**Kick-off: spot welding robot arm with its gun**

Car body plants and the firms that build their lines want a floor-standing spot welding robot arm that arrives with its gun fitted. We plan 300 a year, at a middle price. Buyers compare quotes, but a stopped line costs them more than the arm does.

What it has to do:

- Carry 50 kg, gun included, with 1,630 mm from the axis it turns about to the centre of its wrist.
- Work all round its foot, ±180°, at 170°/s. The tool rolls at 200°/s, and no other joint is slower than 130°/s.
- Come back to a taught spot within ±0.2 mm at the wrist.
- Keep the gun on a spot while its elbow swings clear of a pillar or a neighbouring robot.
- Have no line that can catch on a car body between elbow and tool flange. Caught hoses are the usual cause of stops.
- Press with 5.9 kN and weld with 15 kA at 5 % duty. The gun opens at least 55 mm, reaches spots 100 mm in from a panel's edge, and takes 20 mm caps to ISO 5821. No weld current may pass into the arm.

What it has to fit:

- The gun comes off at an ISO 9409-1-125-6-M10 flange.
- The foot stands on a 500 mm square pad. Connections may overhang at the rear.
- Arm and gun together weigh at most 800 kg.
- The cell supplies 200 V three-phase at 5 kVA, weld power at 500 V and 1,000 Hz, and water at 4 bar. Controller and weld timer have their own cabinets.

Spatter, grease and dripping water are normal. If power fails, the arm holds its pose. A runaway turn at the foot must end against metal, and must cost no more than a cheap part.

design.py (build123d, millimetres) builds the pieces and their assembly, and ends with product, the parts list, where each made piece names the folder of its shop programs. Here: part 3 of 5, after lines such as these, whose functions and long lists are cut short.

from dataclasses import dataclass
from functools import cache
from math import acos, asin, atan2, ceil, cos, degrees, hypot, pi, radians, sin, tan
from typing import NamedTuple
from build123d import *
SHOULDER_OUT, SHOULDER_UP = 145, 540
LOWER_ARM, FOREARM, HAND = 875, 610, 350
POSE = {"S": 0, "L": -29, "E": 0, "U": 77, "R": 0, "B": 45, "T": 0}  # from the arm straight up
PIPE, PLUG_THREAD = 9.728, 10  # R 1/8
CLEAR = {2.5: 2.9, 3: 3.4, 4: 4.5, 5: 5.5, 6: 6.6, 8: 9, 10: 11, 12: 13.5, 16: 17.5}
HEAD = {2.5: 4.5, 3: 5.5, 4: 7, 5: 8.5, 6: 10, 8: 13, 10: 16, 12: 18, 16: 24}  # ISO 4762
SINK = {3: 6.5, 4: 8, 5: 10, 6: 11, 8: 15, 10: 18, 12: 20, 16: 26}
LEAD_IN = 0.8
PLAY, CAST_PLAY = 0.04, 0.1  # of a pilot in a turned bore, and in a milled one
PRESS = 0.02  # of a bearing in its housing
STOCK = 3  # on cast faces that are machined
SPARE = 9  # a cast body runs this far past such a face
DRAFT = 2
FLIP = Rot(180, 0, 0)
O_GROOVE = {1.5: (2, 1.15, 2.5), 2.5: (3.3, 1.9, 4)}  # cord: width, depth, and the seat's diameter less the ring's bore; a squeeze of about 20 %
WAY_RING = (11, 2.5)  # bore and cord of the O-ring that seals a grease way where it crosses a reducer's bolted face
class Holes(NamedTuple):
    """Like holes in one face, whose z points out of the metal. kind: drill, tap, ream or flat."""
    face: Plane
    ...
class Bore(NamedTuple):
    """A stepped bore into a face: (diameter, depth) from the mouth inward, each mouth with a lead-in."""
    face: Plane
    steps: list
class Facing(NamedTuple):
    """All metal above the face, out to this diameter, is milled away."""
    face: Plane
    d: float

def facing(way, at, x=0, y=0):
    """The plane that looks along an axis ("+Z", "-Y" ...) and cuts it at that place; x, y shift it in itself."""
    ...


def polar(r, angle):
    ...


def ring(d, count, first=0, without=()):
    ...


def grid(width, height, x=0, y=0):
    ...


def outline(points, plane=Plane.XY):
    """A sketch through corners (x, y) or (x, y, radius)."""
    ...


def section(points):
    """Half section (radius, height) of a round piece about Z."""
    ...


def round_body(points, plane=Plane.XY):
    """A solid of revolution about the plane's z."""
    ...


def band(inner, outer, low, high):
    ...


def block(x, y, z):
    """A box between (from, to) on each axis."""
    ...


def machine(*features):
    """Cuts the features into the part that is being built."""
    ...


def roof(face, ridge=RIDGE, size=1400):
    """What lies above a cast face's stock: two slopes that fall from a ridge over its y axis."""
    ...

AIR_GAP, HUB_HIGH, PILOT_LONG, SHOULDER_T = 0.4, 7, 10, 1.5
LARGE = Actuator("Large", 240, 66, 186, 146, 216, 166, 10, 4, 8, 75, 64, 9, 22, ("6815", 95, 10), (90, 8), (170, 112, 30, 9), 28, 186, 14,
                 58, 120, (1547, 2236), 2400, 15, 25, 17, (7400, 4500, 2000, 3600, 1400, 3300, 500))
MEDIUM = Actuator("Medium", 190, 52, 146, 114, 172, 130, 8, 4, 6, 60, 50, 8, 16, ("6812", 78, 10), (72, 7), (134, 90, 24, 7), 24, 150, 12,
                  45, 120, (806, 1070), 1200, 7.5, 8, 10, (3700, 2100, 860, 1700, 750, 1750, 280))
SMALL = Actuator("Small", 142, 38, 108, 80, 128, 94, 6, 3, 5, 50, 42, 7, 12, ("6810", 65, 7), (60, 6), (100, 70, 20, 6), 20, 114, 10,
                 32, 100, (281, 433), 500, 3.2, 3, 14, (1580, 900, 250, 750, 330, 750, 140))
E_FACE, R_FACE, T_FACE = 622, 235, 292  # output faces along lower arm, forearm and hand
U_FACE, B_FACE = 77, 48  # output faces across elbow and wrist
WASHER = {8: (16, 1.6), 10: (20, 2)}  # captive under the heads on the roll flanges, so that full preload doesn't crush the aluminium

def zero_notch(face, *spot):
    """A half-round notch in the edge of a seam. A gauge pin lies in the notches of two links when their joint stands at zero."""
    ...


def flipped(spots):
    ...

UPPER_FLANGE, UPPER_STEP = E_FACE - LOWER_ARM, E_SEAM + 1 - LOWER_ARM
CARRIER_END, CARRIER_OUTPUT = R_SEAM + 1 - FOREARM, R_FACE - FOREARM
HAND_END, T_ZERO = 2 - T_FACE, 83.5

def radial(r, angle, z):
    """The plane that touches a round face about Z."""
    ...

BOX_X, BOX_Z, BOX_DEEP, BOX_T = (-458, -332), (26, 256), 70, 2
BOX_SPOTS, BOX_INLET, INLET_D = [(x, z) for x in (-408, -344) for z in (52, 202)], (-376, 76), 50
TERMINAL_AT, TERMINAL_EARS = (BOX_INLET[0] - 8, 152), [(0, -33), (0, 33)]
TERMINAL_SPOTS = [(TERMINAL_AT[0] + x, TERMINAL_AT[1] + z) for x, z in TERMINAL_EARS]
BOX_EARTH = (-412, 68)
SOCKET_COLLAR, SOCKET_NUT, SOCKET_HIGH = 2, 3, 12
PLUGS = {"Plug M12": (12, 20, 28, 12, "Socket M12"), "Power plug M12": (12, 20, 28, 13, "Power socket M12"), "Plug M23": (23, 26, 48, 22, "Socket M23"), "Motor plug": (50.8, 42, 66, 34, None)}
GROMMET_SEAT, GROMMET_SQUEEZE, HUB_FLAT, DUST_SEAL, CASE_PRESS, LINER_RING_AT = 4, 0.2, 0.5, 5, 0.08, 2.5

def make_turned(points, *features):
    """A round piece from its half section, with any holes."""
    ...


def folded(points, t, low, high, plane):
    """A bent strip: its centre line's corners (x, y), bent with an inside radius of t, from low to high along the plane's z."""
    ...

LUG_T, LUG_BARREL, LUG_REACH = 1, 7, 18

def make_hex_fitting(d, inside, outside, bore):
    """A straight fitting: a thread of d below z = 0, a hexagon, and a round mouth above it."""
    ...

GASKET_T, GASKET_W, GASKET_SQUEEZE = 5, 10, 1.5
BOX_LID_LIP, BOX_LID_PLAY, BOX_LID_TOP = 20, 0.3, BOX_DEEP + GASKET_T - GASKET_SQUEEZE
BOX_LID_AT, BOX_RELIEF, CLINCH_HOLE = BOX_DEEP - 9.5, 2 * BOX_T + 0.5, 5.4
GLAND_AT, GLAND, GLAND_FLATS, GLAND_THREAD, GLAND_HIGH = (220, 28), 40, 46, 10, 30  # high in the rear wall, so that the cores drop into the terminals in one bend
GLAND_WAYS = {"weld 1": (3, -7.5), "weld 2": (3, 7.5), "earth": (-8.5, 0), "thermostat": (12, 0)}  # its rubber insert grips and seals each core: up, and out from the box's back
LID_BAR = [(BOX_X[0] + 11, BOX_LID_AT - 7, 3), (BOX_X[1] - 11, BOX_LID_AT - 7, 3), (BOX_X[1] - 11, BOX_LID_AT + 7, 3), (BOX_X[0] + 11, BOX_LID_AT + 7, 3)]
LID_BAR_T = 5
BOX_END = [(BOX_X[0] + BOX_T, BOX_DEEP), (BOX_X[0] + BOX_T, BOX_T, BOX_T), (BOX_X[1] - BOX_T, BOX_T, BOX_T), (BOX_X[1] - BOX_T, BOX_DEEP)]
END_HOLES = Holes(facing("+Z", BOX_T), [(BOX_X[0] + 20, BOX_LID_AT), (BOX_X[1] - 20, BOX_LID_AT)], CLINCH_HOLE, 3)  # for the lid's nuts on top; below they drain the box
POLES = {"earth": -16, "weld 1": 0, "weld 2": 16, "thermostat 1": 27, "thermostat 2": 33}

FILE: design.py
def box_holes():
    back = facing("+Z", BOX_T)
    return {"back": Holes(back, BOX_SPOTS, CLEAR[6], 3), "outlet": Holes(back, [BOX_INLET], INLET_D + 1, 3, "flat"),
            "terminal screws": Holes(back, TERMINAL_SPOTS, CLEAR[4], 3), "earth screw": Holes(back, [BOX_EARTH], CLEAR[5], 3),
            "gland": Holes(facing("-X", BOX_X[0]), [(GLAND_AT[0], -GLAND_AT[1])], GLAND + 0.5, 3, "flat"),
            "lid screws": Holes(facing("-X", BOX_X[0]), [(BOX_Z[0] + 22, -BOX_LID_AT), (BOX_Z[1] - 80, -BOX_LID_AT)], CLINCH_HOLE, 3)}


def lid_screws():
    """Two at the rear and two on top, where a driver reaches them."""
    return box_holes()["lid screws"], Holes(facing("+Y", BOX_Z[1]), flipped(END_HOLES.spots), CLINCH_HOLE, 3)


def make_weld_box():
    t, (left, right), (low, high) = BOX_T, BOX_X, BOX_Z
    with BuildPart() as box:
        add(folded([(left + t / 2, BOX_DEEP), (left + t / 2, t / 2), (right - t / 2, t / 2), (right - t / 2, BOX_DEEP)], t, -high, -low, Plane.XZ))
        machine(*box_holes().values())
    return box.part


def make_box_end():
    return make_flat_piece(BOX_END, BOX_T, END_HOLES)


LID_BAR_HOLES = Holes(facing("+Z", LID_BAR_T), END_HOLES.spots, CLEAR[4], LID_BAR_T + 1)


def make_lid_bar():
    return make_flat_piece(LID_BAR, LID_BAR_T, LID_BAR_HOLES)


def lid_inside():
    """Left, right, low and high; the lid lies close on the two walls that it is screwed to."""
    return BOX_X[0], BOX_X[1] + BOX_LID_PLAY, BOX_Z[0] - BOX_LID_PLAY, BOX_Z[1]


def make_box_lid():
    t, (left, right, low, high), top, gap = BOX_T, lid_inside(), BOX_LID_TOP, BOX_RELIEF - BOX_T
    with BuildPart() as lid:
        for start, end, *across in ((low, high, left + gap, right - gap, Plane.YZ), (left, right, gap - high, -gap - low, Plane.XZ)):
            add(folded([(start - t / 2, top - BOX_LID_LIP), (start - t / 2, top + t / 2), (end + t / 2, top + t / 2), (end + t / 2, top - BOX_LID_LIP)], t, *across))
        machine(*(Holes(holes.face.offset(t), holes.spots, CLEAR[4], 3) for holes in lid_screws()))
    return lid.part


def make_lid_gasket():
    with BuildPart() as gasket:
        with BuildSketch(facing("+Z", BOX_LID_TOP, sum(BOX_X) / 2, sum(BOX_Z) / 2)):
            Rectangle(BOX_X[1] - BOX_X[0], BOX_Z[1] - BOX_Z[0])
            Rectangle(BOX_X[1] - BOX_X[0] - 2 * GASKET_W, BOX_Z[1] - BOX_Z[0] - 2 * GASKET_W, mode=Mode.SUBTRACT)
        extrude(amount=-GASKET_T)
    return gasket.part


def make_terminal_block():
    with BuildPart() as terminals:
        add([block((-8, 8), (-38, 38), (0, 4)), block((-20, 34), (-26, 26), (0, 4))])
        for name, x in POLES.items():
            half = 2.8 if "thermostat" in name else 7.7
            add(block((x - half, x + half), (-26, 26), (0, 52)))
            machine(Holes(facing("+Z", 52), [(x, -14), (x, 14)], round(1.2 * half), 8, "flat"))
        machine(Holes(facing("+Z", 4), TERMINAL_EARS, CLEAR[4], 5))
    return terminals.part


INLET_SQUEEZE = 3

INLET_WAYS = {"weld 1": (-8, 9), "weld 2": (8, 9), "earth": (-13, -7), "thermostat": (16, -7)}


def make_inlet_grommet():
    r = (INLET_D + INLET_SQUEEZE) / 2
    return make_turned([(0, -12), (r - 2, -12), (r, -9), (r, 0), (r + 2.5, 0), (r + 2.5, 3), (0, 3)],
                       *(Holes(facing("+Z", 3), [spot], LANES[key][2], 16) for key, spot in INLET_WAYS.items()))


def make_gland():
    with BuildPart() as gland:
        add(make_hex_fitting(GLAND, GLAND_THREAD, GLAND_HIGH, 0))
        machine(Holes(facing("-Z", -GLAND_THREAD), [(0, 0)], GLAND - 6, GLAND_THREAD + 8, "flat"),
                *(Holes(facing("+Z", GLAND_HIGH), flipped([spot]), LANES[key][2], GLAND_HIGH) for key, spot in GLAND_WAYS.items()))
    return gland.part


# ---------------------------------------------------------------- cable outlet: z = 0 is the tool flange
OUTLET_LONG, OUTLET_OD, OUTLET_FLOOR, OUTLET_BORE, WINDOW_W = HAND - T_FACE, 166, 12, 72, 44
FLANGE_PILOT, FLANGE_RECESS, FLANGE_CIRCLE, FLANGE_HIGH = 160, 80, 125, 8  # ISO 9409-1-125-6-M10: 160 h8 outside and 80 H7 inside
WINDOWS, WINDOW_Z, GROMMET_AT, TONGUE_D = (30, 150, 270), -22, (62, 76), 6
WINDOW_WAYS = {"Gun line grommet": (150, (-7.5, 9, 9), (2.5, 8, 8)), "Weld line grommet": (270, (0, 34.5, 22.5))}
OUTLET_SECTION = [(SMALL.hub / 2 + LEAD_IN, -OUTLET_LONG), (OUTLET_OD / 2, -OUTLET_LONG), (OUTLET_OD / 2, -FLANGE_HIGH), ((FLANGE_PILOT - 0.03) / 2, -FLANGE_HIGH), ((FLANGE_PILOT - 0.03) / 2, -0.8), (FLANGE_PILOT / 2 - 0.8, 0),
                  (FLANGE_RECESS / 2 + 0.5, 0), (FLANGE_RECESS / 2, -0.5), (FLANGE_RECESS / 2, -FLANGE_HIGH), (OUTLET_BORE / 2, -FLANGE_HIGH),
                  (OUTLET_BORE / 2, OUTLET_FLOOR - OUTLET_LONG), (SMALL.liner / 2 + 4, OUTLET_FLOOR - OUTLET_LONG), (SMALL.liner / 2 + 1, OUTLET_FLOOR - 3 - OUTLET_LONG),
                  (SMALL.liner / 2 + 1, HUB_HIGH + 1 - OUTLET_LONG), (SMALL.hub / 2, HUB_HIGH + 1 - OUTLET_LONG), (SMALL.hub / 2, LEAD_IN - OUTLET_LONG)]
OUTLET_SEAT = OUTLET_FLOOR - OUTLET_LONG - 2
TONGUES = [(sum(GROMMET_AT) / 2, side * WINDOW_W / 2) for side in (-1, 1)]  # a grommet slides down two grooves, and the tool shuts it in


def outlet_holes():
    return {"flange threads": Holes(Plane.XY, ring(FLANGE_CIRCLE, 6), 10, 20, "tap"), "flange dowel": Holes(Plane.XY, [(0, FLANGE_CIRCLE / 2)], 10, 12, "ream"),
            "sinks": Holes(Plane.XY, SMALL.out_spots, SINK[6], -OUTLET_SEAT, "flat"), "screws": Holes(facing("+Z", OUTLET_SEAT), SMALL.out_spots, CLEAR[6], OUTLET_FLOOR),
            "dowel": Holes(facing("-Z", -OUTLET_LONG), [(SMALL.out_circle / 2, 0)], SMALL.dowel, SMALL.dowel + 2, "ream"),
            "grooves": Holes(Plane.XY, [in_window(angle, *spot) for angle, *_ in WINDOW_WAYS.values() for spot in TONGUES], TONGUE_D, OUTLET_LONG - OUTLET_FLOOR),
            "T zero": zero_notch(facing("-Z", -OUTLET_LONG), -T_ZERO, 0), "earth thread": Holes(facing("+Z", OUTLET_FLOOR - OUTLET_LONG), [polar(55, WINDOWS[2])], 5, 7.5, "tap")}


def in_window(angle, x, y):
    return x * cos(radians(angle)) - y * sin(radians(angle)), x * sin(radians(angle)) + y * cos(radians(angle))


def window(angle):
    return [in_window(angle, x, y) for x, y in ((10, -WINDOW_W / 2), (100, -WINDOW_W / 2), (100, WINDOW_W / 2), (10, WINDOW_W / 2))]


def make_cable_outlet():
    with BuildPart() as outlet:
        revolve(section(OUTLET_SECTION), axis=Axis.Z)
        for angle in WINDOWS:
            extrude(outline(window(angle)), OUTLET_LONG - OUTLET_FLOOR, dir=(0, 0, -1), mode=Mode.SUBTRACT)
        machine(*outlet_holes().values())
    return outlet.part


def make_window_grommet(*ways):
    """It fills a window of the outlet, whose middle line is +x, and guides the cables, which are free to twist in it; ways are (y, width, height)."""
    with BuildPart() as grommet:
        with BuildSketch(facing("+X", GROMMET_AT[0])):
            with Locations((0, (OUTLET_FLOOR - OUTLET_LONG) / 2)):
                Rectangle(WINDOW_W, OUTLET_LONG - OUTLET_FLOOR)
            for y, wide, high in ways:
                with Locations((y, WINDOW_Z)):
                    Circle(wide / 2, mode=Mode.SUBTRACT) if wide == high else RectangleRounded(wide, high, 5, mode=Mode.SUBTRACT)
        extrude(amount=GROMMET_AT[1] - GROMMET_AT[0])
        with BuildSketch():
            with Locations(*TONGUES):
                Circle(TONGUE_D / 2)
        extrude(amount=OUTLET_FLOOR - OUTLET_LONG)
    return grommet.part


# ---------------------------------------------------------------- welding gun
# z runs forward from the tool flange, x down; side views are drawn as (z, x).
SIDE = Plane((0, 0, 0), x_dir=(0, 0, 1), z_dir=(0, 1, 0))
ELECTRODE = -114  # x of the drive and the electrodes
ROD_AXIS = Pos(ELECTRODE, 0, 0)
TIP_AT = 582
STROKE, CAP_WEAR = (-30, 34), 10  # new caps meet at the end of the stroke; the rod follows dressed ones further
ADAPTER_T, INSULATION, BRACKET_BACK, BRACKET_FRONT = 20, 4, 50, 322
GUN_HALF, NOSE_HALF, CHEEK_T, PLATE_HIGH = 56, 34, 14, 50
BASE_SPOTS, END_SPOTS = grid(56, 56), [(x, side * (GUN_HALF + CHEEK_T / 2)) for x in (-34, 0, 34) for side in (-1, 1)]
FRAME_BOLTS, FRAME_DOWELS = grid(55, 62, 276, 0), [(276, -25), (276, 25)]
BASE_DOWELS, DOWEL_BUSH_D, END_DOWELS = [(0, -42), (0, 42)], 16, grid(34, 2 * GUN_HALF + CHEEK_T)  # dowels locate every joint from the flange to the frame
ADAPTER = [(0, 0), (FLANGE_PILOT / 2 + PLAY, 0), (FLANGE_PILOT / 2 + PLAY, LEAD_IN - 7), (FLANGE_PILOT / 2 + LEAD_IN, -7), (85, -7), (85, ADAPTER_T - 2), (83, ADAPTER_T), (0, ADAPTER_T)]


def side_face(y):
    """The side of the gun at y, in whose plane (z, x) are drawn for the far side and (z, -x) for the near one."""
    return Plane((0, y, 0), x_dir=(0, 0, 1), z_dir=(0, 1 if y > 0 else -1, 0))


def side_holes(y, spots, *sizes):
    return Holes(side_face(y), spots if y > 0 else flipped(spots), *sizes)


def adapter_holes():
    front, seat = facing("+Z", ADAPTER_T), facing("+Z", ADAPTER_T - 11)
    return {"sinks": Holes(front, ring(FLANGE_CIRCLE, 6), SINK[10], 11, "flat"), "screws": Holes(seat, ring(FLANGE_CIRCLE, 6), CLEAR[10], 10),
            "dowel": Holes(front, [(0, FLANGE_CIRCLE / 2)], 10, ADAPTER_T + 1, "ream"), "threads": Holes(front, BASE_SPOTS, 10, ADAPTER_T + 3, "tap"),
            "gun dowels": Holes(front, BASE_DOWELS, 10, 14, "ream")}


def make_gun_adapter():
    return make_turned(ADAPTER, *adapter_holes().values())


def bracket_outline():
    return [(i * PLATE_HIGH, j * (GUN_HALF + CHEEK_T), 3) for i, j in ((-1, -1), (1, -1), (1, 1), (-1, 1))]


def make_flat_piece(corners, t, *features):
    """A plate from z = 0 up, with any holes."""
    with BuildPart() as plate:
        extrude(outline(corners), t, dir=(0, 0, 1))
        machine(*features)
    return plate.part


INSULATION_HOLES = Holes(facing("+Z", INSULATION), BASE_SPOTS + BASE_DOWELS, CLEAR[10], INSULATION + 1)


def make_insulating_plate():
    return make_flat_piece(bracket_outline(), INSULATION, INSULATION_HOLES)


BRACKET_BASE_T = BRACKET_BACK - ADAPTER_T - INSULATION


def bracket_base_holes():
    under = facing("-Z", 0)
    return {"bushes": Holes(under, BASE_SPOTS, 14, BRACKET_BASE_T + 1), "sinks": Holes(under, END_SPOTS, 13.5, 9, "flat"), "screws": Holes(under.offset(-9), END_SPOTS, CLEAR[8], BRACKET_BASE_T - 8),
            "dowel bushes": Holes(under, BASE_DOWELS, DOWEL_BUSH_D, DOWEL_BUSH_D, "ream"), "plate dowels": Holes(facing("+Z", BRACKET_BASE_T), END_DOWELS, 6, 8, "ream"),
            "clamp thread": Holes(facing("+Y", GUN_HALF + CHEEK_T + 1.5, -17, -10.5), [(0, 0)], 6, 15, "tap")}  # on the far side, for the clamp of the gun's cables


def make_bracket_base():
    return make_flat_piece([(x, y + 1.5 * y / abs(y), r) for x, y, r in bracket_outline()], BRACKET_BASE_T, *bracket_base_holes().values())


BUSH = [(5.2, -BRACKET_BASE_T + 1), (6.9, -BRACKET_BASE_T + 1), (6.9, 0), (11, 0), (11, 3), (5.2, 3)]
TONGUE_HALF, LINING = 20, 2  # insulation of the fixed arm
DOWEL_BUSH_BORE = 10.08  # it closes by 0.04 as the bush is pressed in
DOWEL_BUSH = [(5.4, 0), (DOWEL_BUSH_D / 2 + 0.02, 0), (DOWEL_BUSH_D / 2 + 0.02, DOWEL_BUSH_D - 1), (DOWEL_BUSH_D / 2 - 0.4, DOWEL_BUSH_D),
              (DOWEL_BUSH_BORE / 2, DOWEL_BUSH_D), (DOWEL_BUSH_BORE / 2, 0.4)]
BOLT_SLEEVE, NOSE_HOLE, SLEEVE_HALF = 20, 16, TONGUE_HALF + LINING - 0.1  # ground shoulder screws in reamed holes carry the weld force in shear, clear of their threads
SHOULDER_LONG, SHOULDER_THREAD = 65, 18  # ISO 7379, 16 with M12
SLEEVE_SECTION = band(NOSE_HOLE, BOLT_SLEEVE - 0.03, -SLEEVE_HALF, SLEEVE_HALF)
KEEPER, KEEPER_SCREWS, KEEPER_T = [(-7, -17, 2), (7, -17, 2), (7, 17, 2), (-7, 17, 2)], [(0, -10.5), (0, 10.5)], 3
SIDE_PLATE = [(BRACKET_BACK, -PLATE_HIGH), (BRACKET_FRONT, -PLATE_HIGH, 10), (BRACKET_FRONT, PLATE_HIGH, 10), (BRACKET_BACK, PLATE_HIGH)]
SIDE_POCKETS = [[(82, side * 4, 6.5), (228, side * 4, 6.5), (228, side * 42, 6.5), (82, side * 42, 6.5)] for side in (-1, 1)]
POCKET_DEEP = 5


def side_plate_holes():
    top = facing("+Z", CHEEK_T)
    return {"bolts": Holes(top, FRAME_BOLTS, CLEAR[10], CHEEK_T + 1), "dowels": Holes(top, FRAME_DOWELS, 10, CHEEK_T + 1, "ream"),
            "keeper screws": Holes(top, [(z + i, x + j) for z, x in FRAME_DOWELS for i, j in KEEPER_SCREWS], 4, 7, "tap"),
            "end screws": Holes(facing("-X", BRACKET_BACK, 0, -CHEEK_T / 2), [(x, 0) for x, y in END_SPOTS if y > 0], 8, 20, "tap"),
            "end dowels": Holes(facing("-X", BRACKET_BACK, 0, -CHEEK_T / 2), [(x, 0) for x, y in END_DOWELS if y > 0], 6, 12)}


def make_side_plate():
    with BuildPart() as plate:
        extrude(outline(SIDE_PLATE), CHEEK_T, dir=(0, 0, 1))
        for pocket in SIDE_POCKETS:
            extrude(outline(pocket, Plane.XY.offset(CHEEK_T)), POCKET_DEEP, dir=(0, 0, -1), mode=Mode.SUBTRACT)
        machine(*side_plate_holes().values())
    return plate.part


def make_insulating_bush():
    return make_turned(BUSH)


def make_dowel_bush():
    return make_turned(DOWEL_BUSH)


def make_bolt_sleeve():
    return make_turned(SLEEVE_SECTION)


def make_dowel_keeper():
    return make_flat_piece(KEEPER, KEEPER_T, Holes(facing("+Z", KEEPER_T), KEEPER_SCREWS, CLEAR[4], KEEPER_T + 1))


DRIVE_FACE, GUIDE_END, GUIDE_BORE, GUIDE_R = 235, 376, 42, 33
GUIDE_TOP, GUIDE_PIN_AT, NIPPLE_AT, BUSH_SEAT, BUSH_DOWEL = ELECTRODE - GUIDE_R + 2, 300, 346, DRIVE_FACE + 11, (25, 0)
FRAME_SIDE = [(DRIVE_FACE - 1, -62, 4), (300, -74), (390, -74, 6), (406, -30, 60), (446, 7, 45), (607, 7, 10), (607, 90, 10), (190, 90, 10), (190, 50, 8), (DRIVE_FACE - 1, 50, 6)]
FRAME_PLAN = [(180, GUN_HALF + 2), (412, GUN_HALF + 2), (502, NOSE_HALF + 2), (620, NOSE_HALF + 2)]  # z, half width as cast
GUIDE_SIDE = [(250, -160), (GUIDE_END, -160), (GUIDE_END, -50, 4), (250, -50, 4)]
NOSE_BOLTS, TRANSFORMER_BOLTS = [(518, 66), (588, 28), (586, 70)], [(212, 73), (318, 73)]
TRANSFORMER_HALF, CHANNEL_TOP, CHANNEL_END = 45, 44, 432
DRIVE_SPOTS, DRIVE_PILOT = ring(86, 4, 45), 60


@cache
def frame_skin():
    with BuildPart() as skin:
        extrude(outline(FRAME_SIDE, SIDE), GUN_HALF + 4, both=True, taper=DRAFT)
        plan = [(y * side, z) for side in (1, -1) for z, y in FRAME_PLAN[::side]]
        extrude(outline(plan, Plane.YZ), 200, both=True, mode=Mode.INTERSECT)
        with BuildPart(mode=Mode.PRIVATE) as guide:
            extrude(outline(GUIDE_SIDE, SIDE), GUIDE_R + 1, both=True, taper=DRAFT)
            with BuildSketch(facing("+Z", 240, ELECTRODE + GUIDE_R * 2, 0)):
                SlotCenterToCenter(4 * GUIDE_R, 2 * GUIDE_R)
            extrude(amount=150, mode=Mode.INTERSECT)
        add(guide.part)
        add(round_body([(0, DRIVE_FACE - SPARE), (55, DRIVE_FACE - SPARE), (55, 256, 3), (28, 266), (0, 268)], facing("+Z", 0, ELECTRODE, 0)) - roof(Plane((0, 0, DRIVE_FACE), x_dir=(0, 1, 0), z_dir=(0, 0, -1)), 3))
    return skin.part


def guide_core():
    return round_body([(0, DRIVE_FACE - 30), (GUIDE_BORE / 2 - STOCK - 2, DRIVE_FACE - 30), (GUIDE_BORE / 2 - STOCK, DRIVE_FACE - 10), (GUIDE_BORE / 2 - STOCK, GUIDE_END + 18), (0, GUIDE_END + 18)], Plane(ROD_AXIS))


@cache
def frame_room():
    """The core between the cheeks: room for the transformer, the shunt and the fixed arm."""
    wide, narrow = TRANSFORMER_HALF - 2, TONGUE_HALF + LINING - 2
    with BuildPart() as room:
        plan = [(y * side, z) for side in (1, -1) for z, y in [(160, wide), (CHANNEL_END - 22, wide), (CHANNEL_END + 62, narrow), (640, narrow)][::side]]
        extrude(outline(plan, Plane.YZ.offset(CHANNEL_TOP)), 80, dir=(1, 0, 0))
        extrude(outline([(322, -56, 12), (372, -56), (372, -76), (470, -76), (470, -20), (640, -20), (640, 60), (322, 60)], SIDE), narrow, both=True)
        extrude(outline([(254, -56.5, 12), (370, -56.5), (370, -78), (468, -78), (468, 62), (254, 62)], SIDE), 24, both=True)
        add(guide_core())
    return room.part


def gun_frame_cuts():
    rear, cuts = facing("-Z", DRIVE_FACE, ELECTRODE, 0), {}
    for name, side in (("near", -1), ("far", 1)):
        cuts[f"{name} threads"] = side_holes(side * GUN_HALF, FRAME_BOLTS, 10, 19, "tap")
        cuts[f"{name} dowels"] = side_holes(side * GUN_HALF, FRAME_DOWELS, 10, 11, "ream")
        cuts[f"{name} lugs"] = side_holes(side * GUN_HALF, TRANSFORMER_BOLTS, CLEAR[10], 14)
    top = facing("-X", GUIDE_TOP)
    return {**cuts, "nose": side_holes(-NOSE_HALF, NOSE_BOLTS, NOSE_HOLE, 2 * NOSE_HALF + 1, "ream"),
            "drive face": Facing(rear, 114), "drive bore": Bore(rear, [(DRIVE_PILOT, BUSH_SEAT - DRIVE_FACE)]), "drive threads": Holes(rear, DRIVE_SPOTS, 6, 14, "tap"),
            "guide bore": Holes(rear, [(0, 0)], GUIDE_BORE, GUIDE_END - DRIVE_FACE + 2, "flat"), "bush dowel": Holes(rear.offset(DRIVE_FACE - BUSH_SEAT), [BUSH_DOWEL], 3, 4, "ream"),
            "seats": Holes(top.offset(4), [(0, -GUIDE_PIN_AT), (0, -NIPPLE_AT)], 14, 4, "flat"),
            "pin hole": Holes(top, [(0, -GUIDE_PIN_AT)], PIPE, 12, "tap"), "nipple thread": Holes(top, [(0, -NIPPLE_AT)], 6, 12, "tap")}


def gun_frame_flats():
    """Milled from below, each (z from, z to, half width, top): the seats of the transformer and of the fixed arm."""
    return [(170, 345, TRANSFORMER_HALF, CHANNEL_TOP + 3), (504, 630, TONGUE_HALF + LINING, 0)]


def flat_outline(start, end, half):
    return [(-half, start, 10.5), (half, start, 10.5), (half, end, 10.5), (-half, end, 10.5)]


def make_gun_frame():
    with BuildPart() as frame:
        add(frame_skin())
        add(frame_room(), mode=Mode.SUBTRACT)
        for side in (-1, 1):
            add([block((-200, 200), (side * GUN_HALF, side * 70), (150, 430)), block((-200, 200), (side * NOSE_HALF, side * 70), (502, 650))], mode=Mode.SUBTRACT)
        for start, end, half, top in gun_frame_flats():
            extrude(outline(flat_outline(start - 11, end + 11, half), Plane.YZ.offset(top)), 100, dir=(1, 0, 0), mode=Mode.SUBTRACT)
        machine(*gun_frame_cuts().values())
    return frame.part


# The drive, about its own axis
DRIVE_R, HOUSING_BACK, MOTOR_BACK, GUN_BACK = 52, 160, 85, 45
SCREW_D, SCREW_LEAD, JOURNAL, THRUST = 16, 5, 17, (17, 40, 12)
THRUST_AT, GUN_STATOR, GUN_STACK_AT = 168, (82, 44, 46, 6), 146
NUT_BACK, ROD_BACK, ROD_D, ROD_END, ROD_FRONT = 236, 276, 30, 24, 464
NUT_D, SCREW_COLLAR = 28, THRUST_AT + 2 * THRUST[2] + 8
# The open gun stops with its ball nut on a polyurethane ring at the screw's collar; the pin's slot and the rod's hole leave room for the ring to give.
STOP_RING, STOP_GIVE = band(SCREW_D - GROMMET_SQUEEZE, NUT_D, SCREW_COLLAR, NUT_BACK + STROKE[0]), 4
TIE_SPOTS = ring(92, 4)
DRIVE_HOUSING = [(17, HOUSING_BACK - 3), (GUN_STATOR[0] / 2 - 0.02, HOUSING_BACK - 3), (GUN_STATOR[0] / 2 - 0.02, HOUSING_BACK), (DRIVE_R + 3, HOUSING_BACK), (DRIVE_R + 3, 172), (DRIVE_R - 2, 172),
                 (DRIVE_R - 2, 222), (DRIVE_R + 3, 222), (DRIVE_R + 3, DRIVE_FACE), (DRIVE_PILOT / 2 - 0.02, DRIVE_FACE), (DRIVE_PILOT / 2 - 0.02, DRIVE_FACE + 4), (20.5, DRIVE_FACE + 4),
                 ((THRUST[1] - PRESS) / 2, DRIVE_FACE + 3.5), ((THRUST[1] - PRESS) / 2, THRUST_AT), (17, THRUST_AT)]
MOTOR_HOUSING = [(GUN_STATOR[0] / 2 + 0.025, MOTOR_BACK), (DRIVE_R - 1, MOTOR_BACK), (DRIVE_R - 1, 118), (DRIVE_R - 2, 118), (DRIVE_R - 2, 124), (DRIVE_R - 1, 124), (DRIVE_R - 1, HOUSING_BACK),
                 (GUN_STATOR[0] / 2, HOUSING_BACK), (GUN_STATOR[0] / 2, HOUSING_BACK - 4), (38.5, HOUSING_BACK - 4), (38.5, GUN_STACK_AT), (GUN_STATOR[0] / 2 + 0.025, GUN_STACK_AT)]
CAP_BORE = 76
MOTOR_CAP = [(0, GUN_BACK), (DRIVE_R - 3, GUN_BACK), (DRIVE_R, GUN_BACK + 3), (DRIVE_R, MOTOR_BACK), (GUN_STATOR[0] / 2, MOTOR_BACK), (GUN_STATOR[0] / 2, MOTOR_BACK + 3), (CAP_BORE / 2, MOTOR_BACK + 3),
             (CAP_BORE / 2, GUN_BACK + 8), (25.03, GUN_BACK + 8), (25.03, GUN_BACK + 5), (0, GUN_BACK + 5)]
SPACER = band(34, 39.9, THRUST_AT + 2 * THRUST[2], DRIVE_FACE + 5)
# The bush closes by 0.025 as it is pressed in, and the rod grows by 0.02 of chrome: that leaves 0.055 of play.
BUSH_BORE, ROD_GROUND, SCRAPER = ROD_D + 0.08, ROD_D - 0.02, (38, 4, 7)  # scraper: outside, height of its case and of its lip
GUIDE_BUSH = [(BUSH_BORE / 2 + 0.5, DRIVE_FACE + 5), (29, DRIVE_FACE + 5), (29, BUSH_SEAT), (GUIDE_BORE / 2 + 0.02, BUSH_SEAT), (GUIDE_BORE / 2 + 0.02, GUIDE_END - 2), (GUIDE_BORE / 2 - 0.4, GUIDE_END),
              (SCRAPER[0] / 2 + 0.4, GUIDE_END), (SCRAPER[0] / 2, GUIDE_END - 0.4), (SCRAPER[0] / 2, GUIDE_END - SCRAPER[1]), (BUSH_BORE / 2, GUIDE_END - SCRAPER[1]), (BUSH_BORE / 2, DRIVE_FACE + 5.5)]
SCREW_END = ROD_BACK + STROKE[1] + CAP_WEAR + 2
ROD_HOLE, ROD_DEEP = 17, SCREW_END - STROKE[0] + STOP_GIVE - ROD_BACK + 3
ROD = [(11, ROD_BACK), (ROD_D / 2 - 0.5, ROD_BACK), (ROD_GROUND / 2, ROD_BACK + 1), (ROD_GROUND / 2, 412), (ROD_D / 2 - 0.5, 414), (ROD_END / 2, 414), (ROD_END / 2, ROD_FRONT - 0.5), (ROD_END / 2 - 0.5, ROD_FRONT), (0, ROD_FRONT),
       (0, ROD_BACK + ROD_DEEP), (ROD_HOLE / 2, ROD_BACK + ROD_DEEP - 3.1), (ROD_HOLE / 2, ROD_BACK + 18), (10.5, ROD_BACK + 18), (10.5, ROD_BACK + 15), (11, ROD_BACK + 15)]
# A pin in the rod runs in a slot of the bush, which the frame covers: the rod's running face is unbroken where it comes out.
PIN_D, PIN_SEAT, PIN_HIGH, PIN_THREAD = 8, ROD_D / 2 - 1, 6, 5
BUSH_SLOT = (GUIDE_PIN_AT + STROKE[0] - STOP_GIVE, GUIDE_PIN_AT + STROKE[1] + CAP_WEAR)
GUIDE_PIN = [(0, -PIN_THREAD), (2, -PIN_THREAD), (2.5, 0.5 - PIN_THREAD), (2.5, -1.3), (1.9, -1.3), (1.9, 0), (PIN_D / 2 - 0.03, 0), (PIN_D / 2 - 0.03, PIN_HIGH), (0, PIN_HIGH)]
ROD_PIN_HOLES = [Holes(facing("-X", -ROD_D / 2 - 1, 0, -GUIDE_PIN_AT), [(0, 0)], PIN_D, 2, "flat"), Holes(facing("-X", -PIN_SEAT, 0, -GUIDE_PIN_AT), [(0, 0)], 5, 8, "tap")]
ROD_CUP = [(ROD_END / 2 + 0.02, 414), (16, 414), (16, 418), (13.98, 418), (13.98, ROD_FRONT + 2), (0, ROD_FRONT + 2), (0, ROD_FRONT), (ROD_END / 2 + 0.02, ROD_FRONT)]
ENCODER_SPOTS, GUN_SOCKET_AT = ring(38, 2), 67
# The sockets are screwed onto two milled flats, and their plugs' nuts stand clear above them.
CAP_FLAT, GUN_SOCKET_ANGLE, SOCKET_FLANGE_T, SOCKET_STAND, SOCKET_TAIL = 47, 150, 3, 8, 8
FLANGE_SOCKETS = {"Plug M23": (28, 22.6, 20), "Plug M12": (20, 14, 11)}  # side of the flange, of its screws' square, and the hole behind it
GUN_SOCKETS = [(name, GUN_SOCKET_ANGLE - 90 * k, radial(CAP_FLAT, GUN_SOCKET_ANGLE - 90 * k, GUN_SOCKET_AT)) for k, name in enumerate(FLANGE_SOCKETS)]  # plug, angle, flat


def socket_spots(name):
    return grid(FLANGE_SOCKETS[name][1], FLANGE_SOCKETS[name][1])


def make_flange_socket(name):
    side, _, hole = FLANGE_SOCKETS[name]
    with BuildPart() as socket:
        with BuildSketch():
            RectangleRounded(side, side, 2)
        extrude(amount=SOCKET_FLANGE_T)
        add([round_body(band(0, hole - 0.4, -SOCKET_TAIL, 0)), round_body(band(0, PLUGS[name][0], 0, SOCKET_STAND + SOCKET_HIGH))])
        machine(Holes(facing("+Z", SOCKET_FLANGE_T), socket_spots(name), CLEAR[3], SOCKET_FLANGE_T + 1))
    return socket.part


def drive_housing_holes():
    rear = facing("-Z", HOUSING_BACK)
    return {"sinks": Holes(rear.offset(3), DRIVE_SPOTS, SINK[6], 20, "flat"), "screws": Holes(rear.offset(-17), DRIVE_SPOTS, CLEAR[6], DRIVE_FACE - HOUSING_BACK - 16), "ties": Holes(rear, TIE_SPOTS, 5, 12, "tap")}


def motor_housing_holes():
    half = (HOUSING_BACK - MOTOR_BACK) / 2 + 1
    return {"rear": Holes(facing("-Z", MOTOR_BACK), TIE_SPOTS, CLEAR[5], half), "front": Holes(facing("+Z", HOUSING_BACK), TIE_SPOTS, CLEAR[5], half)}


def motor_cap_holes():
    rear = facing("-Z", GUN_BACK)
    return {"sinks": Holes(rear, TIE_SPOTS, 9.5, 24, "flat"), "screws": Holes(rear.offset(-24), TIE_SPOTS, CLEAR[5], MOTOR_BACK - GUN_BACK - 23),
            "encoder screws": Holes(rear, ENCODER_SPOTS, CLEAR[3], 6),
            **{f"{name} threads": Holes(face, socket_spots(name), 3, 6.5, "tap") for name, _, face in GUN_SOCKETS},
            **{name: Holes(face, [(0, 0)], FLANGE_SOCKETS[name][2], CAP_FLAT - CAP_BORE / 2 + 2, "flat") for name, _, face in GUN_SOCKETS}}


def make_drive_housing():
    return make_turned(DRIVE_HOUSING, *drive_housing_holes().values())


def make_motor_housing():
    return make_turned(MOTOR_HOUSING, *motor_housing_holes().values())


def make_motor_cap():
    with BuildPart() as cap:
        revolve(section(MOTOR_CAP), axis=Axis.Z)
        for *_, face in GUN_SOCKETS:
            split(bisect_by=face, keep=Keep.BOTTOM)
        machine(*motor_cap_holes().values())
    return cap.part


def make_bearing_spacer():
    return make_turned(SPACER)


def make_rod_cup():
    return make_turned(ROD_CUP)


BUSH_HOLE = Holes(facing("-Z", DRIVE_FACE + 5), [BUSH_DOWEL], 3.1, 6.5)


def bush_slot():
    with BuildSketch(facing("-X", 2 - ROD_D / 2, 0, -sum(BUSH_SLOT) / 2)) as slot:
        SlotCenterToCenter(BUSH_SLOT[1] - BUSH_SLOT[0], PIN_D, rotation=90)
    return slot.sketch


def make_guide_bush():
    with BuildPart() as bush:
        revolve(section(GUIDE_BUSH), axis=Axis.Z)
        extrude(bush_slot(), 10, mode=Mode.SUBTRACT)
        machine(BUSH_HOLE)
    return bush.part


def make_rod_scraper():
    (outside, case, lip), r, seat = SCRAPER, ROD_D / 2, GUIDE_END - SCRAPER[1]
    return make_turned([(r + 1, seat), (outside / 2, seat), (outside / 2, seat + case), (r + 2, seat + case), (r + 0.8, seat + lip), (r + 0.02, seat + lip), (r + 0.02, seat + lip - 1), (r + 1, seat + case - 1)])


def make_push_rod():
    return make_turned(ROD, *ROD_PIN_HOLES)


PIN_SLOT = (1, 1.5)


def make_guide_pin():
    with BuildPart() as pin:
        revolve(section(GUIDE_PIN), axis=Axis.Z)
        add(block((-9, 9), (-PIN_SLOT[0] / 2, PIN_SLOT[0] / 2), (PIN_HIGH - PIN_SLOT[1], PIN_HIGH + 1)), mode=Mode.SUBTRACT)
    return pin.part


def make_grease_nipple():
    """It feeds the bush's slot, and through that the rod and the ball nut."""
    with BuildPart() as nipple:
        with BuildSketch():
            RegularPolygon(3.5, 6, major_radius=False)
        extrude(amount=3)
        add(round_body([(0, -5), (3, -5), (3, 4), (2.2, 6), (3.25, 8), (2, 10), (0, 10)]))
    return nipple.part


def make_ball_screw():
    collar = THRUST_AT + 2 * THRUST[2]
    return make_turned([(0, GUN_BACK + 8), (4, GUN_BACK + 8), (4, 76), (JOURNAL / 2, 76), (JOURNAL / 2, collar), (11, collar), (11, SCREW_COLLAR), (SCREW_D / 2, SCREW_COLLAR), (SCREW_D / 2, SCREW_END), (0, SCREW_END)])


def make_ball_nut():
    r = SCREW_D / 2 + 0.04
    return make_turned([(r, NUT_BACK), (NUT_D / 2, NUT_BACK), (NUT_D / 2, ROD_BACK), (11, ROD_BACK), (11, ROD_BACK + 12), (r, ROD_BACK + 12)])


def make_stop_ring():
    return make_turned(STOP_RING)


def make_gun_rotor():
    r, magnets, low = JOURNAL / 2 + 0.02, GUN_STATOR[1] / 2 - AIR_GAP, GUN_STACK_AT - GUN_STATOR[2]
    return make_turned([(r, 90), (12, 90), (12, low), (magnets, low), (magnets, GUN_STACK_AT), (11, GUN_STACK_AT), (11, THRUST_AT), (r, THRUST_AT)])


def make_lock_nut():
    with BuildPart() as nut:
        revolve(section(band(JOURNAL, 28, 85, 90)), axis=Axis.Z)
        add([Rot(0, 0, 90 * k) * block((12, 15), (-2, 2), (85, 90)) for k in range(4)], mode=Mode.SUBTRACT)
    return nut.part


ENCODER_THREADS = Holes(facing("-Z", GUN_BACK + 5), ENCODER_SPOTS, 3, 7, "tap")


def make_gun_encoder():
    return make_turned(band(14.1, 50, GUN_BACK + 5, GUN_BACK + 26), ENCODER_THREADS)


GUN_HUB_SCREW = Holes(facing("-X", -8, 0, -73.5), [(0, 0)], 3, 5, "tap")


def make_gun_encoder_hub():
    return make_turned([(4, GUN_BACK + 8), (7, GUN_BACK + 8), (7, GUN_BACK + 26.1), (8, GUN_BACK + 26.1), (8, 76), (4, 76)], GUN_HUB_SCREW)


# Electrode holders. Water runs up a tube to the floor of each cap, and back round the tube.
WATER_TUBE, TUBE_BORE, TUBE_PITCH, SHANK_BORE, TUBE_SEAT, SHANK_SEAT = 6, 4, 0.75, 8.5, 485, 514
MOVING_SIDE = [(418, -134, 3), (428, -134, 6.5), (428, -158, 9), (468, -158, 9), (472, -132, 6.5), (SHANK_SEAT, -128, 4), (SHANK_SEAT, -100, 4), (494, -90, 8), (472, -84, 8), (466, -40, 4), (404, -40, 4), (404, -60, 4), (418, -64, 6.5)]
MOVING_CLAMP, MOVING_TAB, MOVING_PORTS = [(438, -146), (458, -146)], -40, [(474, ELECTRODE), (490, ELECTRODE - 8)]
FIXED_BACK = 503
FIXED_SIDE = [(FIXED_BACK, 12, 3), (632, 12, 12), (639, -42, 5), (700, -42, 9), (700, 18, 9), (690, 28, 12), (690, 94, 22), (FIXED_BACK, 94, 3)]
FIXED_AT, FIXED_SOCKET, FIXED_CLAMP, FIXED_LOW = 661, 30, [(687, -26), (687, 4)], 94
SHANK_END, SHANK_RING = 16, (24, 2.5)  # an O-ring under the bent shank keeps the water from the slit
HOLDER_EDGE, SLIT, SAW = 2, 2, 100
BAR_SIDE = [(368, 158), (496, 158, 12), (546, 126, 12), (546, FIXED_LOW), (584, FIXED_LOW), (584, 120, 3), (566, 146, 10), (500, 180, 30), (368, 180, 3)]
BAR_HALF = 16
BAR_SCREWS = [Holes(facing("+X", 176), [(0, 382), (0, 406)], CLEAR[8], 19), Holes(facing("+X", 114), [(-8, 570), (8, 570)], CLEAR[8], 21)]
SHUNT_T, SHUNT_HALF, SHUNT_LOW, SHUNT_AT, LUG_LONG, SHUNT_LEG = 12, 18, 76, 454, 26, 14
SHUNT_SCREWS = [(-9, SHUNT_AT), (9, SHUNT_AT)]


def clamp_holes(spots):
    return {"clamp sinks": side_holes(-TONGUE_HALF - 1, spots, SINK[8], 3, "flat"), "clamp holes": side_holes(2 - TONGUE_HALF, spots, CLEAR[8], TONGUE_HALF - 2.6),
            "clamp threads": side_holes(TONGUE_HALF, spots, 8, TONGUE_HALF, "tap")}


def moving_holes():
    # seats and water ways
    return {**clamp_holes(MOVING_CLAMP), "ports": side_holes(-TONGUE_HALF, MOVING_PORTS, PIPE, 9, "tap"), "port ways": side_holes(9 - TONGUE_HALF, MOVING_PORTS, 8, 15),
            "rod seat": Holes(facing("-Z", 417, ELECTRODE, 0), [(0, 0)], 28, ROD_FRONT + 2 - 417, "flat"),
            "shank seat": Holes(facing("+Z", SHANK_SEAT, ELECTRODE, 0), [(0, 0)], 16, 17, "tap", 1.5), "water way": Holes(facing("+Z", 496, ELECTRODE, 0), [(0, 0)], 14.5, 496 - TUBE_SEAT, "flat"),
            "tube thread": Holes(facing("+Z", TUBE_SEAT, ELECTRODE, 0), [(0, 0)], WATER_TUBE, 11, "tap", TUBE_PITCH),
            "shunt screws": Holes(facing("+X", MOVING_TAB), SHUNT_SCREWS, 8, 12, "tap")}


def fixed_holes():
    # seats and water ways
    top, front = facing("-X", -43, 0, -FIXED_AT), facing("+Z", 690)
    return {**clamp_holes(FIXED_CLAMP), "sleeves": side_holes(-TONGUE_HALF, NOSE_BOLTS, BOLT_SLEEVE, 2 * TONGUE_HALF + 1, "ream"),
            "shank seat": Holes(top, [(0, 0)], FIXED_SOCKET, 61, "flat"), "water way": Holes(top.offset(-61), [(0, 0)], 9, 34),
            "tube plug": Holes(facing("+X", FIXED_LOW), [(0, FIXED_AT)], PIPE, 10, "tap"), "tube seat": Holes(facing("+X", FIXED_LOW - 10), [(0, FIXED_AT)], WATER_TUBE + 0.2, 34),
            "rear plug": Holes(facing("-Z", FIXED_BACK), [(48, 0)], PIPE, 10, "tap"), "rear way": Holes(facing("-Z", FIXED_BACK + 10), [(48, 0)], 8, 87),
            "outlet": Holes(facing("+X", FIXED_LOW), [(0, 536)], PIPE, 9, "tap"), "outlet way": Holes(facing("+X", FIXED_LOW - 9), [(0, 536)], 8, 37),
            "plugs": Holes(front, [(48, 0), (66, 0)], PIPE, 10, "tap"), "plug ways": Holes(front.offset(-10), [(48, 0)], 8, 84), "inlet way": Holes(front.offset(-10), [(66, 0)], 8, 68),
            "inlet": Holes(facing("+X", FIXED_LOW), [(0, 616)], PIPE, 24, "tap"),
            "bar screws": Holes(facing("+X", FIXED_LOW), BAR_SCREWS[1].spots, 8, 12, "tap")}


def slit_ways():
    """Where the middle of the slitting saw runs, as (z, x), in each holder."""
    return {"moving": [(366, ELECTRODE - 10 - SAW / 2), (444, ELECTRODE - 10 - SAW / 2)], "fixed": [(FIXED_AT + 9 + SAW / 2, -102), (FIXED_AT + 9 + SAW / 2, -7)]}


def make_holder(corners, holes, way):
    with BuildPart() as holder:
        extrude(outline(corners, SIDE), TONGUE_HALF, both=True)
        chamfer([e for side in (0, -1) for e in holder.edges().group_by(Axis.Y)[side]], HOLDER_EDGE)
        machine(*holes.values())
        with BuildSketch(SIDE):
            SlotArc(Edge.make_line(*way), SAW)
        extrude(amount=SLIT / 2, both=True, mode=Mode.SUBTRACT)
    return holder.part


def make_moving_holder():
    return make_holder(MOVING_SIDE, moving_holes(), slit_ways()["moving"])


def make_fixed_holder():
    return make_holder(FIXED_SIDE, fixed_holes(), slit_ways()["fixed"])


def bar_sinks():
    return [Holes(h.face.offset(rise), h.spots, 14, rise, "flat") for h, rise in zip(BAR_SCREWS, (5, 36))]


def make_current_bar():
    with BuildPart() as bar:
        extrude(outline(BAR_SIDE, SIDE), BAR_HALF, both=True)
        machine(*BAR_SCREWS, *bar_sinks())
    return bar.part


LINING_SIDE = [(FIXED_BACK + 1, 9, 3), (609, 9, 3), (609, 92, 3), (FIXED_BACK + 1, 92, 3)]
LINING_HOLES = Holes(facing("+Z", LINING), NOSE_BOLTS, BOLT_SLEEVE + 0.2, LINING + 1, "flat")


def make_nose_lining():
    return make_flat_piece(LINING_SIDE, LINING, LINING_HOLES)


SHUNT_TERMINAL = Holes(facing("-X", SHUNT_LOW), flipped(SHUNT_SCREWS), 8, 12, "tap")


def make_shunt_lug():
    """A pressed end of the shunt; its foils leave toward -y."""
    return make_flat_piece([(-SHUNT_HALF, -LUG_LONG), (SHUNT_HALF, -LUG_LONG), (SHUNT_HALF, 11, 4), (-SHUNT_HALF, 11, 4)], SHUNT_T,
                           Holes(facing("+Z", SHUNT_T), [(x, 0) for x, _ in SHUNT_SCREWS], CLEAR[8], SHUNT_T + 1))


TRANSFORMER_Z, TRANSFORMER_X, TRANSFORMER_PLUG = (125, 345), (CHANNEL_TOP + 6, 158), (118, 0, 97)
TRANSFORMER_PORTS = {"supply": facing("+X", 158, 26, 298), "return": facing("+X", 158, -26, 298), "coil in": facing("+X", 158, -26, 330), "arm out": facing("+X", 158, 26, 330),
                     "diode in": facing("-Y", -48, 128, 364), "diode out": facing("+Z", 420, 124, -26)}


TUBE_CLAMP_THREAD = Holes(facing("+X", TRANSFORMER_X[1], -10, 142), [(0, 0)], 6, 15, "tap")

def transformer_holes():
    return [*(side_holes(side * TRANSFORMER_HALF, TRANSFORMER_BOLTS, 10, 18, "tap") for side in (-1, 1)), SHUNT_TERMINAL, TUBE_CLAMP_THREAD,
            Holes(facing("+X", 158), BAR_SCREWS[0].spots, 8, 16, "tap"), *(Holes(face, [(0, 0)], PIPE, 9, "tap") for face in TRANSFORMER_PORTS.values())]


def make_transformer():
    h = TRANSFORMER_HALF
    with BuildPart() as unit:
        add(block(TRANSFORMER_X, (-h, h), TRANSFORMER_Z))
        fillet(unit.edges().filter_by(Axis.Z), 4)
        add([block((92, 146), (-38, 38), (344, 420)), block((145, 158), (-BAR_HALF, BAR_HALF), (366, 420)), block((SHUNT_LOW, 104), (-SHUNT_HALF, SHUNT_HALF), (414, SHUNT_AT + 12))])
        add(round_body(band(0, 20, -12, 0), TRANSFORMER_PORTS["diode in"]))
        add(round_body([(0, 0), (19, 0), (19, 16), (22, 16), (22, 29), (0, 29)], facing("+Z", TRANSFORMER_PLUG[2], *TRANSFORMER_PLUG[:2])))
        add([block((60, 170), (side * (h - 0.8), side * 50), (z, z + 1.5)) for side in (-1, 1) for z in (135, 229, 287)], mode=Mode.SUBTRACT)
        machine(*transformer_holes(), *(side_holes(side * h, [(210, 124), (314, 124)], 8, 12) for side in (-1, 1)))
    return unit.part


CAP_D, CAP_LONG, CAP_SEAT, CAP_MOUTH, TAPER = 20, 22, 11.5, 15, 0.1  # ISO 5821, the size for 6.3 kN, on a 1:10 taper
FITTING_LONG, STRAIGHT_FITTING, TUBE, HOSE = 26, 20, 8, 10
ELBOWS = {"Hose elbow": (HOSE, 15), "Long hose elbow": (HOSE, 34), "Tube elbow": (TUBE, 15)}  # tube, and the height of its axis


def make_electrode_cap():
    """The working face is z = 0, and the cap stands above it."""
    return make_turned([(0, 0), (4, 0), (CAP_D / 2, 5, 6), (CAP_D / 2, CAP_LONG), (CAP_MOUTH / 2, CAP_LONG), ((CAP_MOUTH - TAPER * CAP_SEAT) / 2, CAP_LONG - CAP_SEAT), (0, CAP_LONG - CAP_SEAT)])


def cap_taper(mouth):
    """The corners of a shank's taper, from 2 mm behind the cap's mouth to its tip; the cap is driven 0.3 past touching."""
    return [((CAP_MOUTH - TAPER * (at - 0.3)) / 2, mouth + at) for at in (-2, CAP_SEAT - 1)]


SHANK_TAPER, SHANK_FLATS, SHANK_RELIEF = cap_taper(TIP_AT - CAP_LONG), 19, (13.8, 2.5)
SHANK = [(SHANK_BORE / 2, SHANK_SEAT - 14), (7, SHANK_SEAT - 14), (8, SHANK_SEAT - 13), (8, SHANK_SEAT - SHANK_RELIEF[1]), (SHANK_RELIEF[0] / 2, SHANK_SEAT - SHANK_RELIEF[1]), (SHANK_RELIEF[0] / 2, SHANK_SEAT),
         (11, SHANK_SEAT), (11, SHANK_SEAT + 10), (9, SHANK_SEAT + 10), (9, SHANK_TAPER[0][1]), *SHANK_TAPER, (SHANK_BORE / 2, SHANK_TAPER[1][1])]


def make_straight_shank():
    """It is screwed down on its collar, M16 x 1.5 with sealant, and comes out by its flats."""
    with BuildPart() as shank:
        revolve(section(SHANK), axis=Axis.Z)
        add([block((-12, 12), (side * SHANK_FLATS / 2, side * 12), (SHANK_SEAT + 2, SHANK_SEAT + 11)) for side in (-1, 1)], mode=Mode.SUBTRACT)
    return shank.part


TUBE_ENDS = (TUBE_SEAT - 7, TIP_AT - CAP_LONG + CAP_SEAT - 3)


def make_water_tube():
    return make_turned(band(TUBE_BORE, WATER_TUBE, *TUBE_ENDS))


NECK_AT, NECK_D, NECK_BEND, TUBE_TAIL = TIP_AT + STROKE[1] + CAP_LONG, 19, 18, 61


def along_neck(d, start, end):
    """A round bar on the gooseneck's middle line, from z = start to x = end."""
    with BuildPart() as bar:
        with BuildLine(SIDE) as way:
            FilletPolyline((start, ELECTRODE), (FIXED_AT, ELECTRODE), (FIXED_AT, end), radius=NECK_BEND)
        sweep(Face(Wire.make_circle(d / 2, facing("+Z", start, ELECTRODE, 0))), way.line)
    return bar.part


def make_gooseneck():
    """Its stem has no step where it leaves the holder, and stops on a spigot. Its water tube is brazed in by two fins, and its tail enters a seat in the holder."""
    top, stem = ELECTRODE + NECK_BEND + 1, FIXED_SOCKET / 2 - 0.02
    neck, bore = along_neck(NECK_D, NECK_AT + 2, top + 1), along_neck(SHANK_BORE, NECK_AT - CAP_SEAT, SHANK_END + 3)
    tube, inside = along_neck(WATER_TUBE, NECK_AT - CAP_SEAT + 3, TUBE_TAIL), along_neck(TUBE_BORE, NECK_AT - CAP_SEAT, TUBE_TAIL + 1)
    with BuildPart() as shank:
        add(neck)
        add(round_body([(0, top), (NECK_D / 2 + 0.1, top), (stem, -54, 60), (stem, SHANK_END), (SHANK_RING[0] / 2 - 0.5, SHANK_END), (SHANK_RING[0] / 2 - 0.5, SHANK_END + 2), (0, SHANK_END + 2)],
                       facing("+X", 0, 0, FIXED_AT)))
        add(round_body([(0, -2), *cap_taper(0), (0, CAP_SEAT - 1)], facing("-Z", NECK_AT, ELECTRODE, 0)))
        add(bore, mode=Mode.SUBTRACT)
        add([tube, block((SHANK_END - 10, SHANK_END - 2), (-SHANK_BORE / 2 - 1, SHANK_BORE / 2 + 1), (FIXED_AT - 0.6, FIXED_AT + 0.6))])
        add(inside, mode=Mode.SUBTRACT)
    return shank.part


def make_elbow_fitting(tube, high):
    """A swivelling push-in elbow, R 1/8; the tube leaves along +x."""
    with BuildPart() as elbow:
        with BuildSketch():
            RegularPolygon(7, 6, major_radius=False)
        extrude(amount=5)
        add(round_body([(3, -6), (PIPE / 2, -6), (PIPE / 2, 1), (6, 1), (6, high + 8, 4), (0, high + 8), (0, high), (3, high)]))
        add(round_body([(0, 0), (5.5, 0), (5.5, 7), (tube / 2 + 3, 9), (tube / 2 + 3, FITTING_LONG), (0, FITTING_LONG)], facing("+X", 0, 0, high)))
        add(round_body([(0, -2), (2.8, -2), (2.8, 12), (tube / 2, 12), (tube / 2, FITTING_LONG), (0, FITTING_LONG)], facing("+X", 0, 0, high)), mode=Mode.SUBTRACT)
        add(round_body(band(0, 6, 0, high + 2)), mode=Mode.SUBTRACT)
    return elbow.part


def make_straight_fitting():
    with BuildPart() as fitting:
        add(make_hex_fitting(PIPE, 6, STRAIGHT_FITTING, 6))
        machine(Holes(facing("+Z", STRAIGHT_FITTING), [(0, 0)], HOSE, 14, "flat"))
    return fitting.part


def make_pipe_plug():
    return make_socket_head([(0, -7), (PIPE / 2, -7), (PIPE / 2, 0), (0, 0)], 5, 0, 4)


# ---------------------------------------------------------------- standard parts
KEY_SIZE = {2.5: 2, 3: 2.5, 4: 3, 5: 4, 6: 5, 8: 6, 10: 8, 12: 10, 16: 14}


def make_socket_head(points, key, top, deep):
    with BuildPart() as screw:
        revolve(section(points), axis=Axis.Z)
        with BuildSketch(Plane.XY.offset(top)):
            RegularPolygon(key / 2, 6, major_radius=False)
        extrude(amount=-deep, mode=Mode.SUBTRACT)
    return screw.part


def make_cap_screw(d, length):
    r = HEAD[d] / 2
    return make_socket_head([(0, -length), (d / 2, -length), (d / 2, 0), (r, 0), (r, 0.9 * d), (r - 0.1 * d, d), (0, d)], KEY_SIZE[d], d, 0.55 * d)


def make_flange_screw(d, length):
    """z = 0 is the underside of its captive washer."""
    outside, t = WASHER[d]
    with BuildPart() as screw:
        add([Pos(0, 0, t) * make_cap_screw(d, length), round_body(band(0, outside, 0, t))])
    return screw.part


def make_shoulder_screw(d, long, thread_d, thread_long, head, high):
    r, end = d / 2 - 0.015, -long - thread_long
    return make_socket_head([(0, end), (thread_d / 2, end), (thread_d / 2, -long), (r - 0.5, -long), (r, 0.5 - long), (r, 0), (head / 2, 0), (head / 2, high - 1), (head / 2 - 1, high), (0, high)], d / 2, high, high / 2)


def make_set_screw(d, length):
    return make_socket_head(band(0, d, -length, 0), d / 2, 0, d / 2)


def make_dowel(d, length):
    return make_turned([(0, 0), (0.4 * d, 0), (d / 2, 0.1 * d), (d / 2, length - 0.1 * d), (0.4 * d, length), (0, length)])


PULL_THREAD = Holes(facing("+Z", 24), [(0, 0)], 6, 10, "tap")


def make_pull_dowel():
    with BuildPart() as dowel:
        add(make_dowel(10, 24))
        machine(PULL_THREAD)
    return dowel.part


def make_nut(d, flats, high):
    with BuildPart() as nut:
        with BuildSketch():
            RegularPolygon(flats / 2, 6, major_radius=False)
            Circle(d / 2, mode=Mode.SUBTRACT)
        extrude(amount=high)
    return nut.part


def make_stop_nut(d, flats, high, over_all):
    with BuildPart() as nut:
        add([make_nut(d, flats, high), round_body([(d / 2, high), (0.47 * flats, high), (0.4 * flats, over_all), (d / 2, over_all)])])
    return nut.part


def make_clinch_nut():
    return make_turned([(2, -0.9), (CLINCH_HOLE / 2, -0.9), (CLINCH_HOLE / 2, 0), (3.95, 0), (3.95, 2), (2, 2)])


def make_o_ring(bore, cord):
    with BuildPart() as seal:
        Torus((bore + cord) / 2, cord / 2)
    return seal.part


# ---------------------------------------------------------------- where each copy sits, and in which order it goes in
TURRET = Rot(0, 0, POSE["S"])
ARM = TURRET * Pos(SHOULDER_OUT, 0, SHOULDER_UP) * Rot(0, POSE["L"], 0)
UPPER = ARM * Pos(0, 0, LOWER_ARM) * Rot(0, 0, POSE["E"])
FORE = UPPER * Rot(0, POSE["U"], 0)
WRIST_CENTRE = FORE * Pos(0, 0, FOREARM) * Rot(0, 0, POSE["R"])
BENT = WRIST_CENTRE * Rot(0, POSE["B"], 0)
GUN = BENT * Pos(0, 0, HAND) * Rot(0, 0, POSE["T"])
DRIVE = GUN * ROD_AXIS
LINK = {"base": Location(), "turret": TURRET, "lower arm": ARM * Rot(0, 180, 0), "upper section": UPPER, "forearm root": FORE * FLIP,
        "wrist carrier": WRIST_CENTRE * Rot(0, 0, 180), "wrist end": BENT * Rot(0, 180, 0), "gun": GUN, "gun rod": GUN}
FITTED, JOINS, MOUTH = {}, [], {}  # piece: [(body, place)]; [copy, copy, kind]; where each cable ends
X, Y, Z = (1, 0, 0), (0, 1, 0), (0, 0, 1)


def fit(name, body, *places):
    """Notes copies of a piece on a body, and gives their names."""
    known = FITTED.setdefault(name, [])
    known += [(body, place) for place in places]
    return [f"{name}-{k + 1}" for k in range(len(known) - len(places), len(known))]


def copies(name, piece):
    return [place * piece for _, place in FITTED[name]]


def point(place, at=(0, 0, 0)):
    return (place * Pos(*at)).position


def heading(place, way=Z):
    return point(place, way) - place.position


def listed(vector):
    return [round(v, 5) for v in vector]


def put(names, place, *moves):
    """A step of the order: the moves, in the place's own axes, lead from the seat outward; a number is a move along z."""
    return {"put": names, "path": [listed(heading(place, (0, 0, move) if isinstance(move, (int, float)) else move)) for move in moves]}


def group(name, steps, place, *moves):
    return [{"group": name, "steps": steps}, put([f"@{name}"], place, *moves)]


def joined(names, other, kind):
    JOINS.extend([name, other[0], kind] for name in names)
    return names


def within(place, holes):
    return [place * spot for spot in holes.places]


def screws(d, length, body, places, *moves):
    return put(fit(f"Screw M{d:g} x {length}", body, *places), places[0], *(moves or [length + 80]))


def dowels(d, length, body, places, into):
    """Pins that stand half their length out of the face whose holes are given."""
    return put(joined(fit(f"Dowel {d} x {length}", body, *(p * Pos(0, 0, -length / 2) for p in places)), into, "press"), places[0], 120)


def o_ring(seat, cord, body, place, move):
    return put(fit(f"O-ring {seat - O_GROOVE[cord][2]:g} x {cord:g}", body, place), place, move)


def way_ring(body, seat):
    """A grease way's O-ring, stuck into its seat with grease."""
    place = LINK[body] * seat.places[0] * Pos(0, 0, -seat.depth / 2)
    return put(fit("O-ring {} x {}".format(*WAY_RING), body, place), place, 120)


def earth(key, body, length, place):
    """A ring lug on bare metal, under a screw of its own."""
    MOUTH[key] = (body, point(place, (LUG_REACH, 0, LUG_BARREL / 2)), -heading(place, X))
    return [put(fit("Earth lug", body, place), place, 120), screws(5, length, body, [place * Pos(0, 0, LUG_T)], 120)]


def plug(key, name, body, place, turn, *moves):
    """An angle plug on its socket, turned so that its cable leaves at that angle."""
    at, (_, axis, long, *_) = place * Rot(0, 0, turn), PLUGS[name]
    MOUTH[key] = (body, point(at, (long, 0, axis)), -heading(at, X))
    return put(fit(name, body, at), place, *(moves or [60]))


def socket_steps(name, body, place):
    """A plug's socket goes into its cover from inside, and is held by a nut outside."""
    d, *_, socket = PLUGS[name]
    return [put(fit(socket, body, place), place, -70), put(fit(f"Socket nut M{d}", body, place), place, 40)]


def seat_of(body, way, at):
    return LINK[body] * facing(way, at).location


# joint: size, body that holds the frame and its face, body on the output and its face, turn of the socket
HOLLOW = {"E": (LARGE, "lower arm", seat_of("lower arm", "-Z", -E_FACE), "upper section", seat_of("upper section", "-Z", UPPER_FLANGE), -90),
          "U": (LARGE, "upper section", seat_of("upper section", "+Y", U_FACE), "forearm root", seat_of("forearm root", "+Y", -U_FACE), -90),
          "R": (MEDIUM, "wrist carrier", seat_of("wrist carrier", "-Z", CARRIER_OUTPUT), "forearm root", seat_of("forearm root", "-Z", -R_FACE), 90),
          "B": (MEDIUM, "wrist carrier", seat_of("wrist carrier", "+Y", B_FACE), "wrist end", seat_of("wrist end", "+Y", -B_FACE), -90),
          "T": (SMALL, "wrist end", seat_of("wrist end", "-Z", -T_FACE), "gun", seat_of("gun", "-Z", -OUTLET_LONG), 90)}
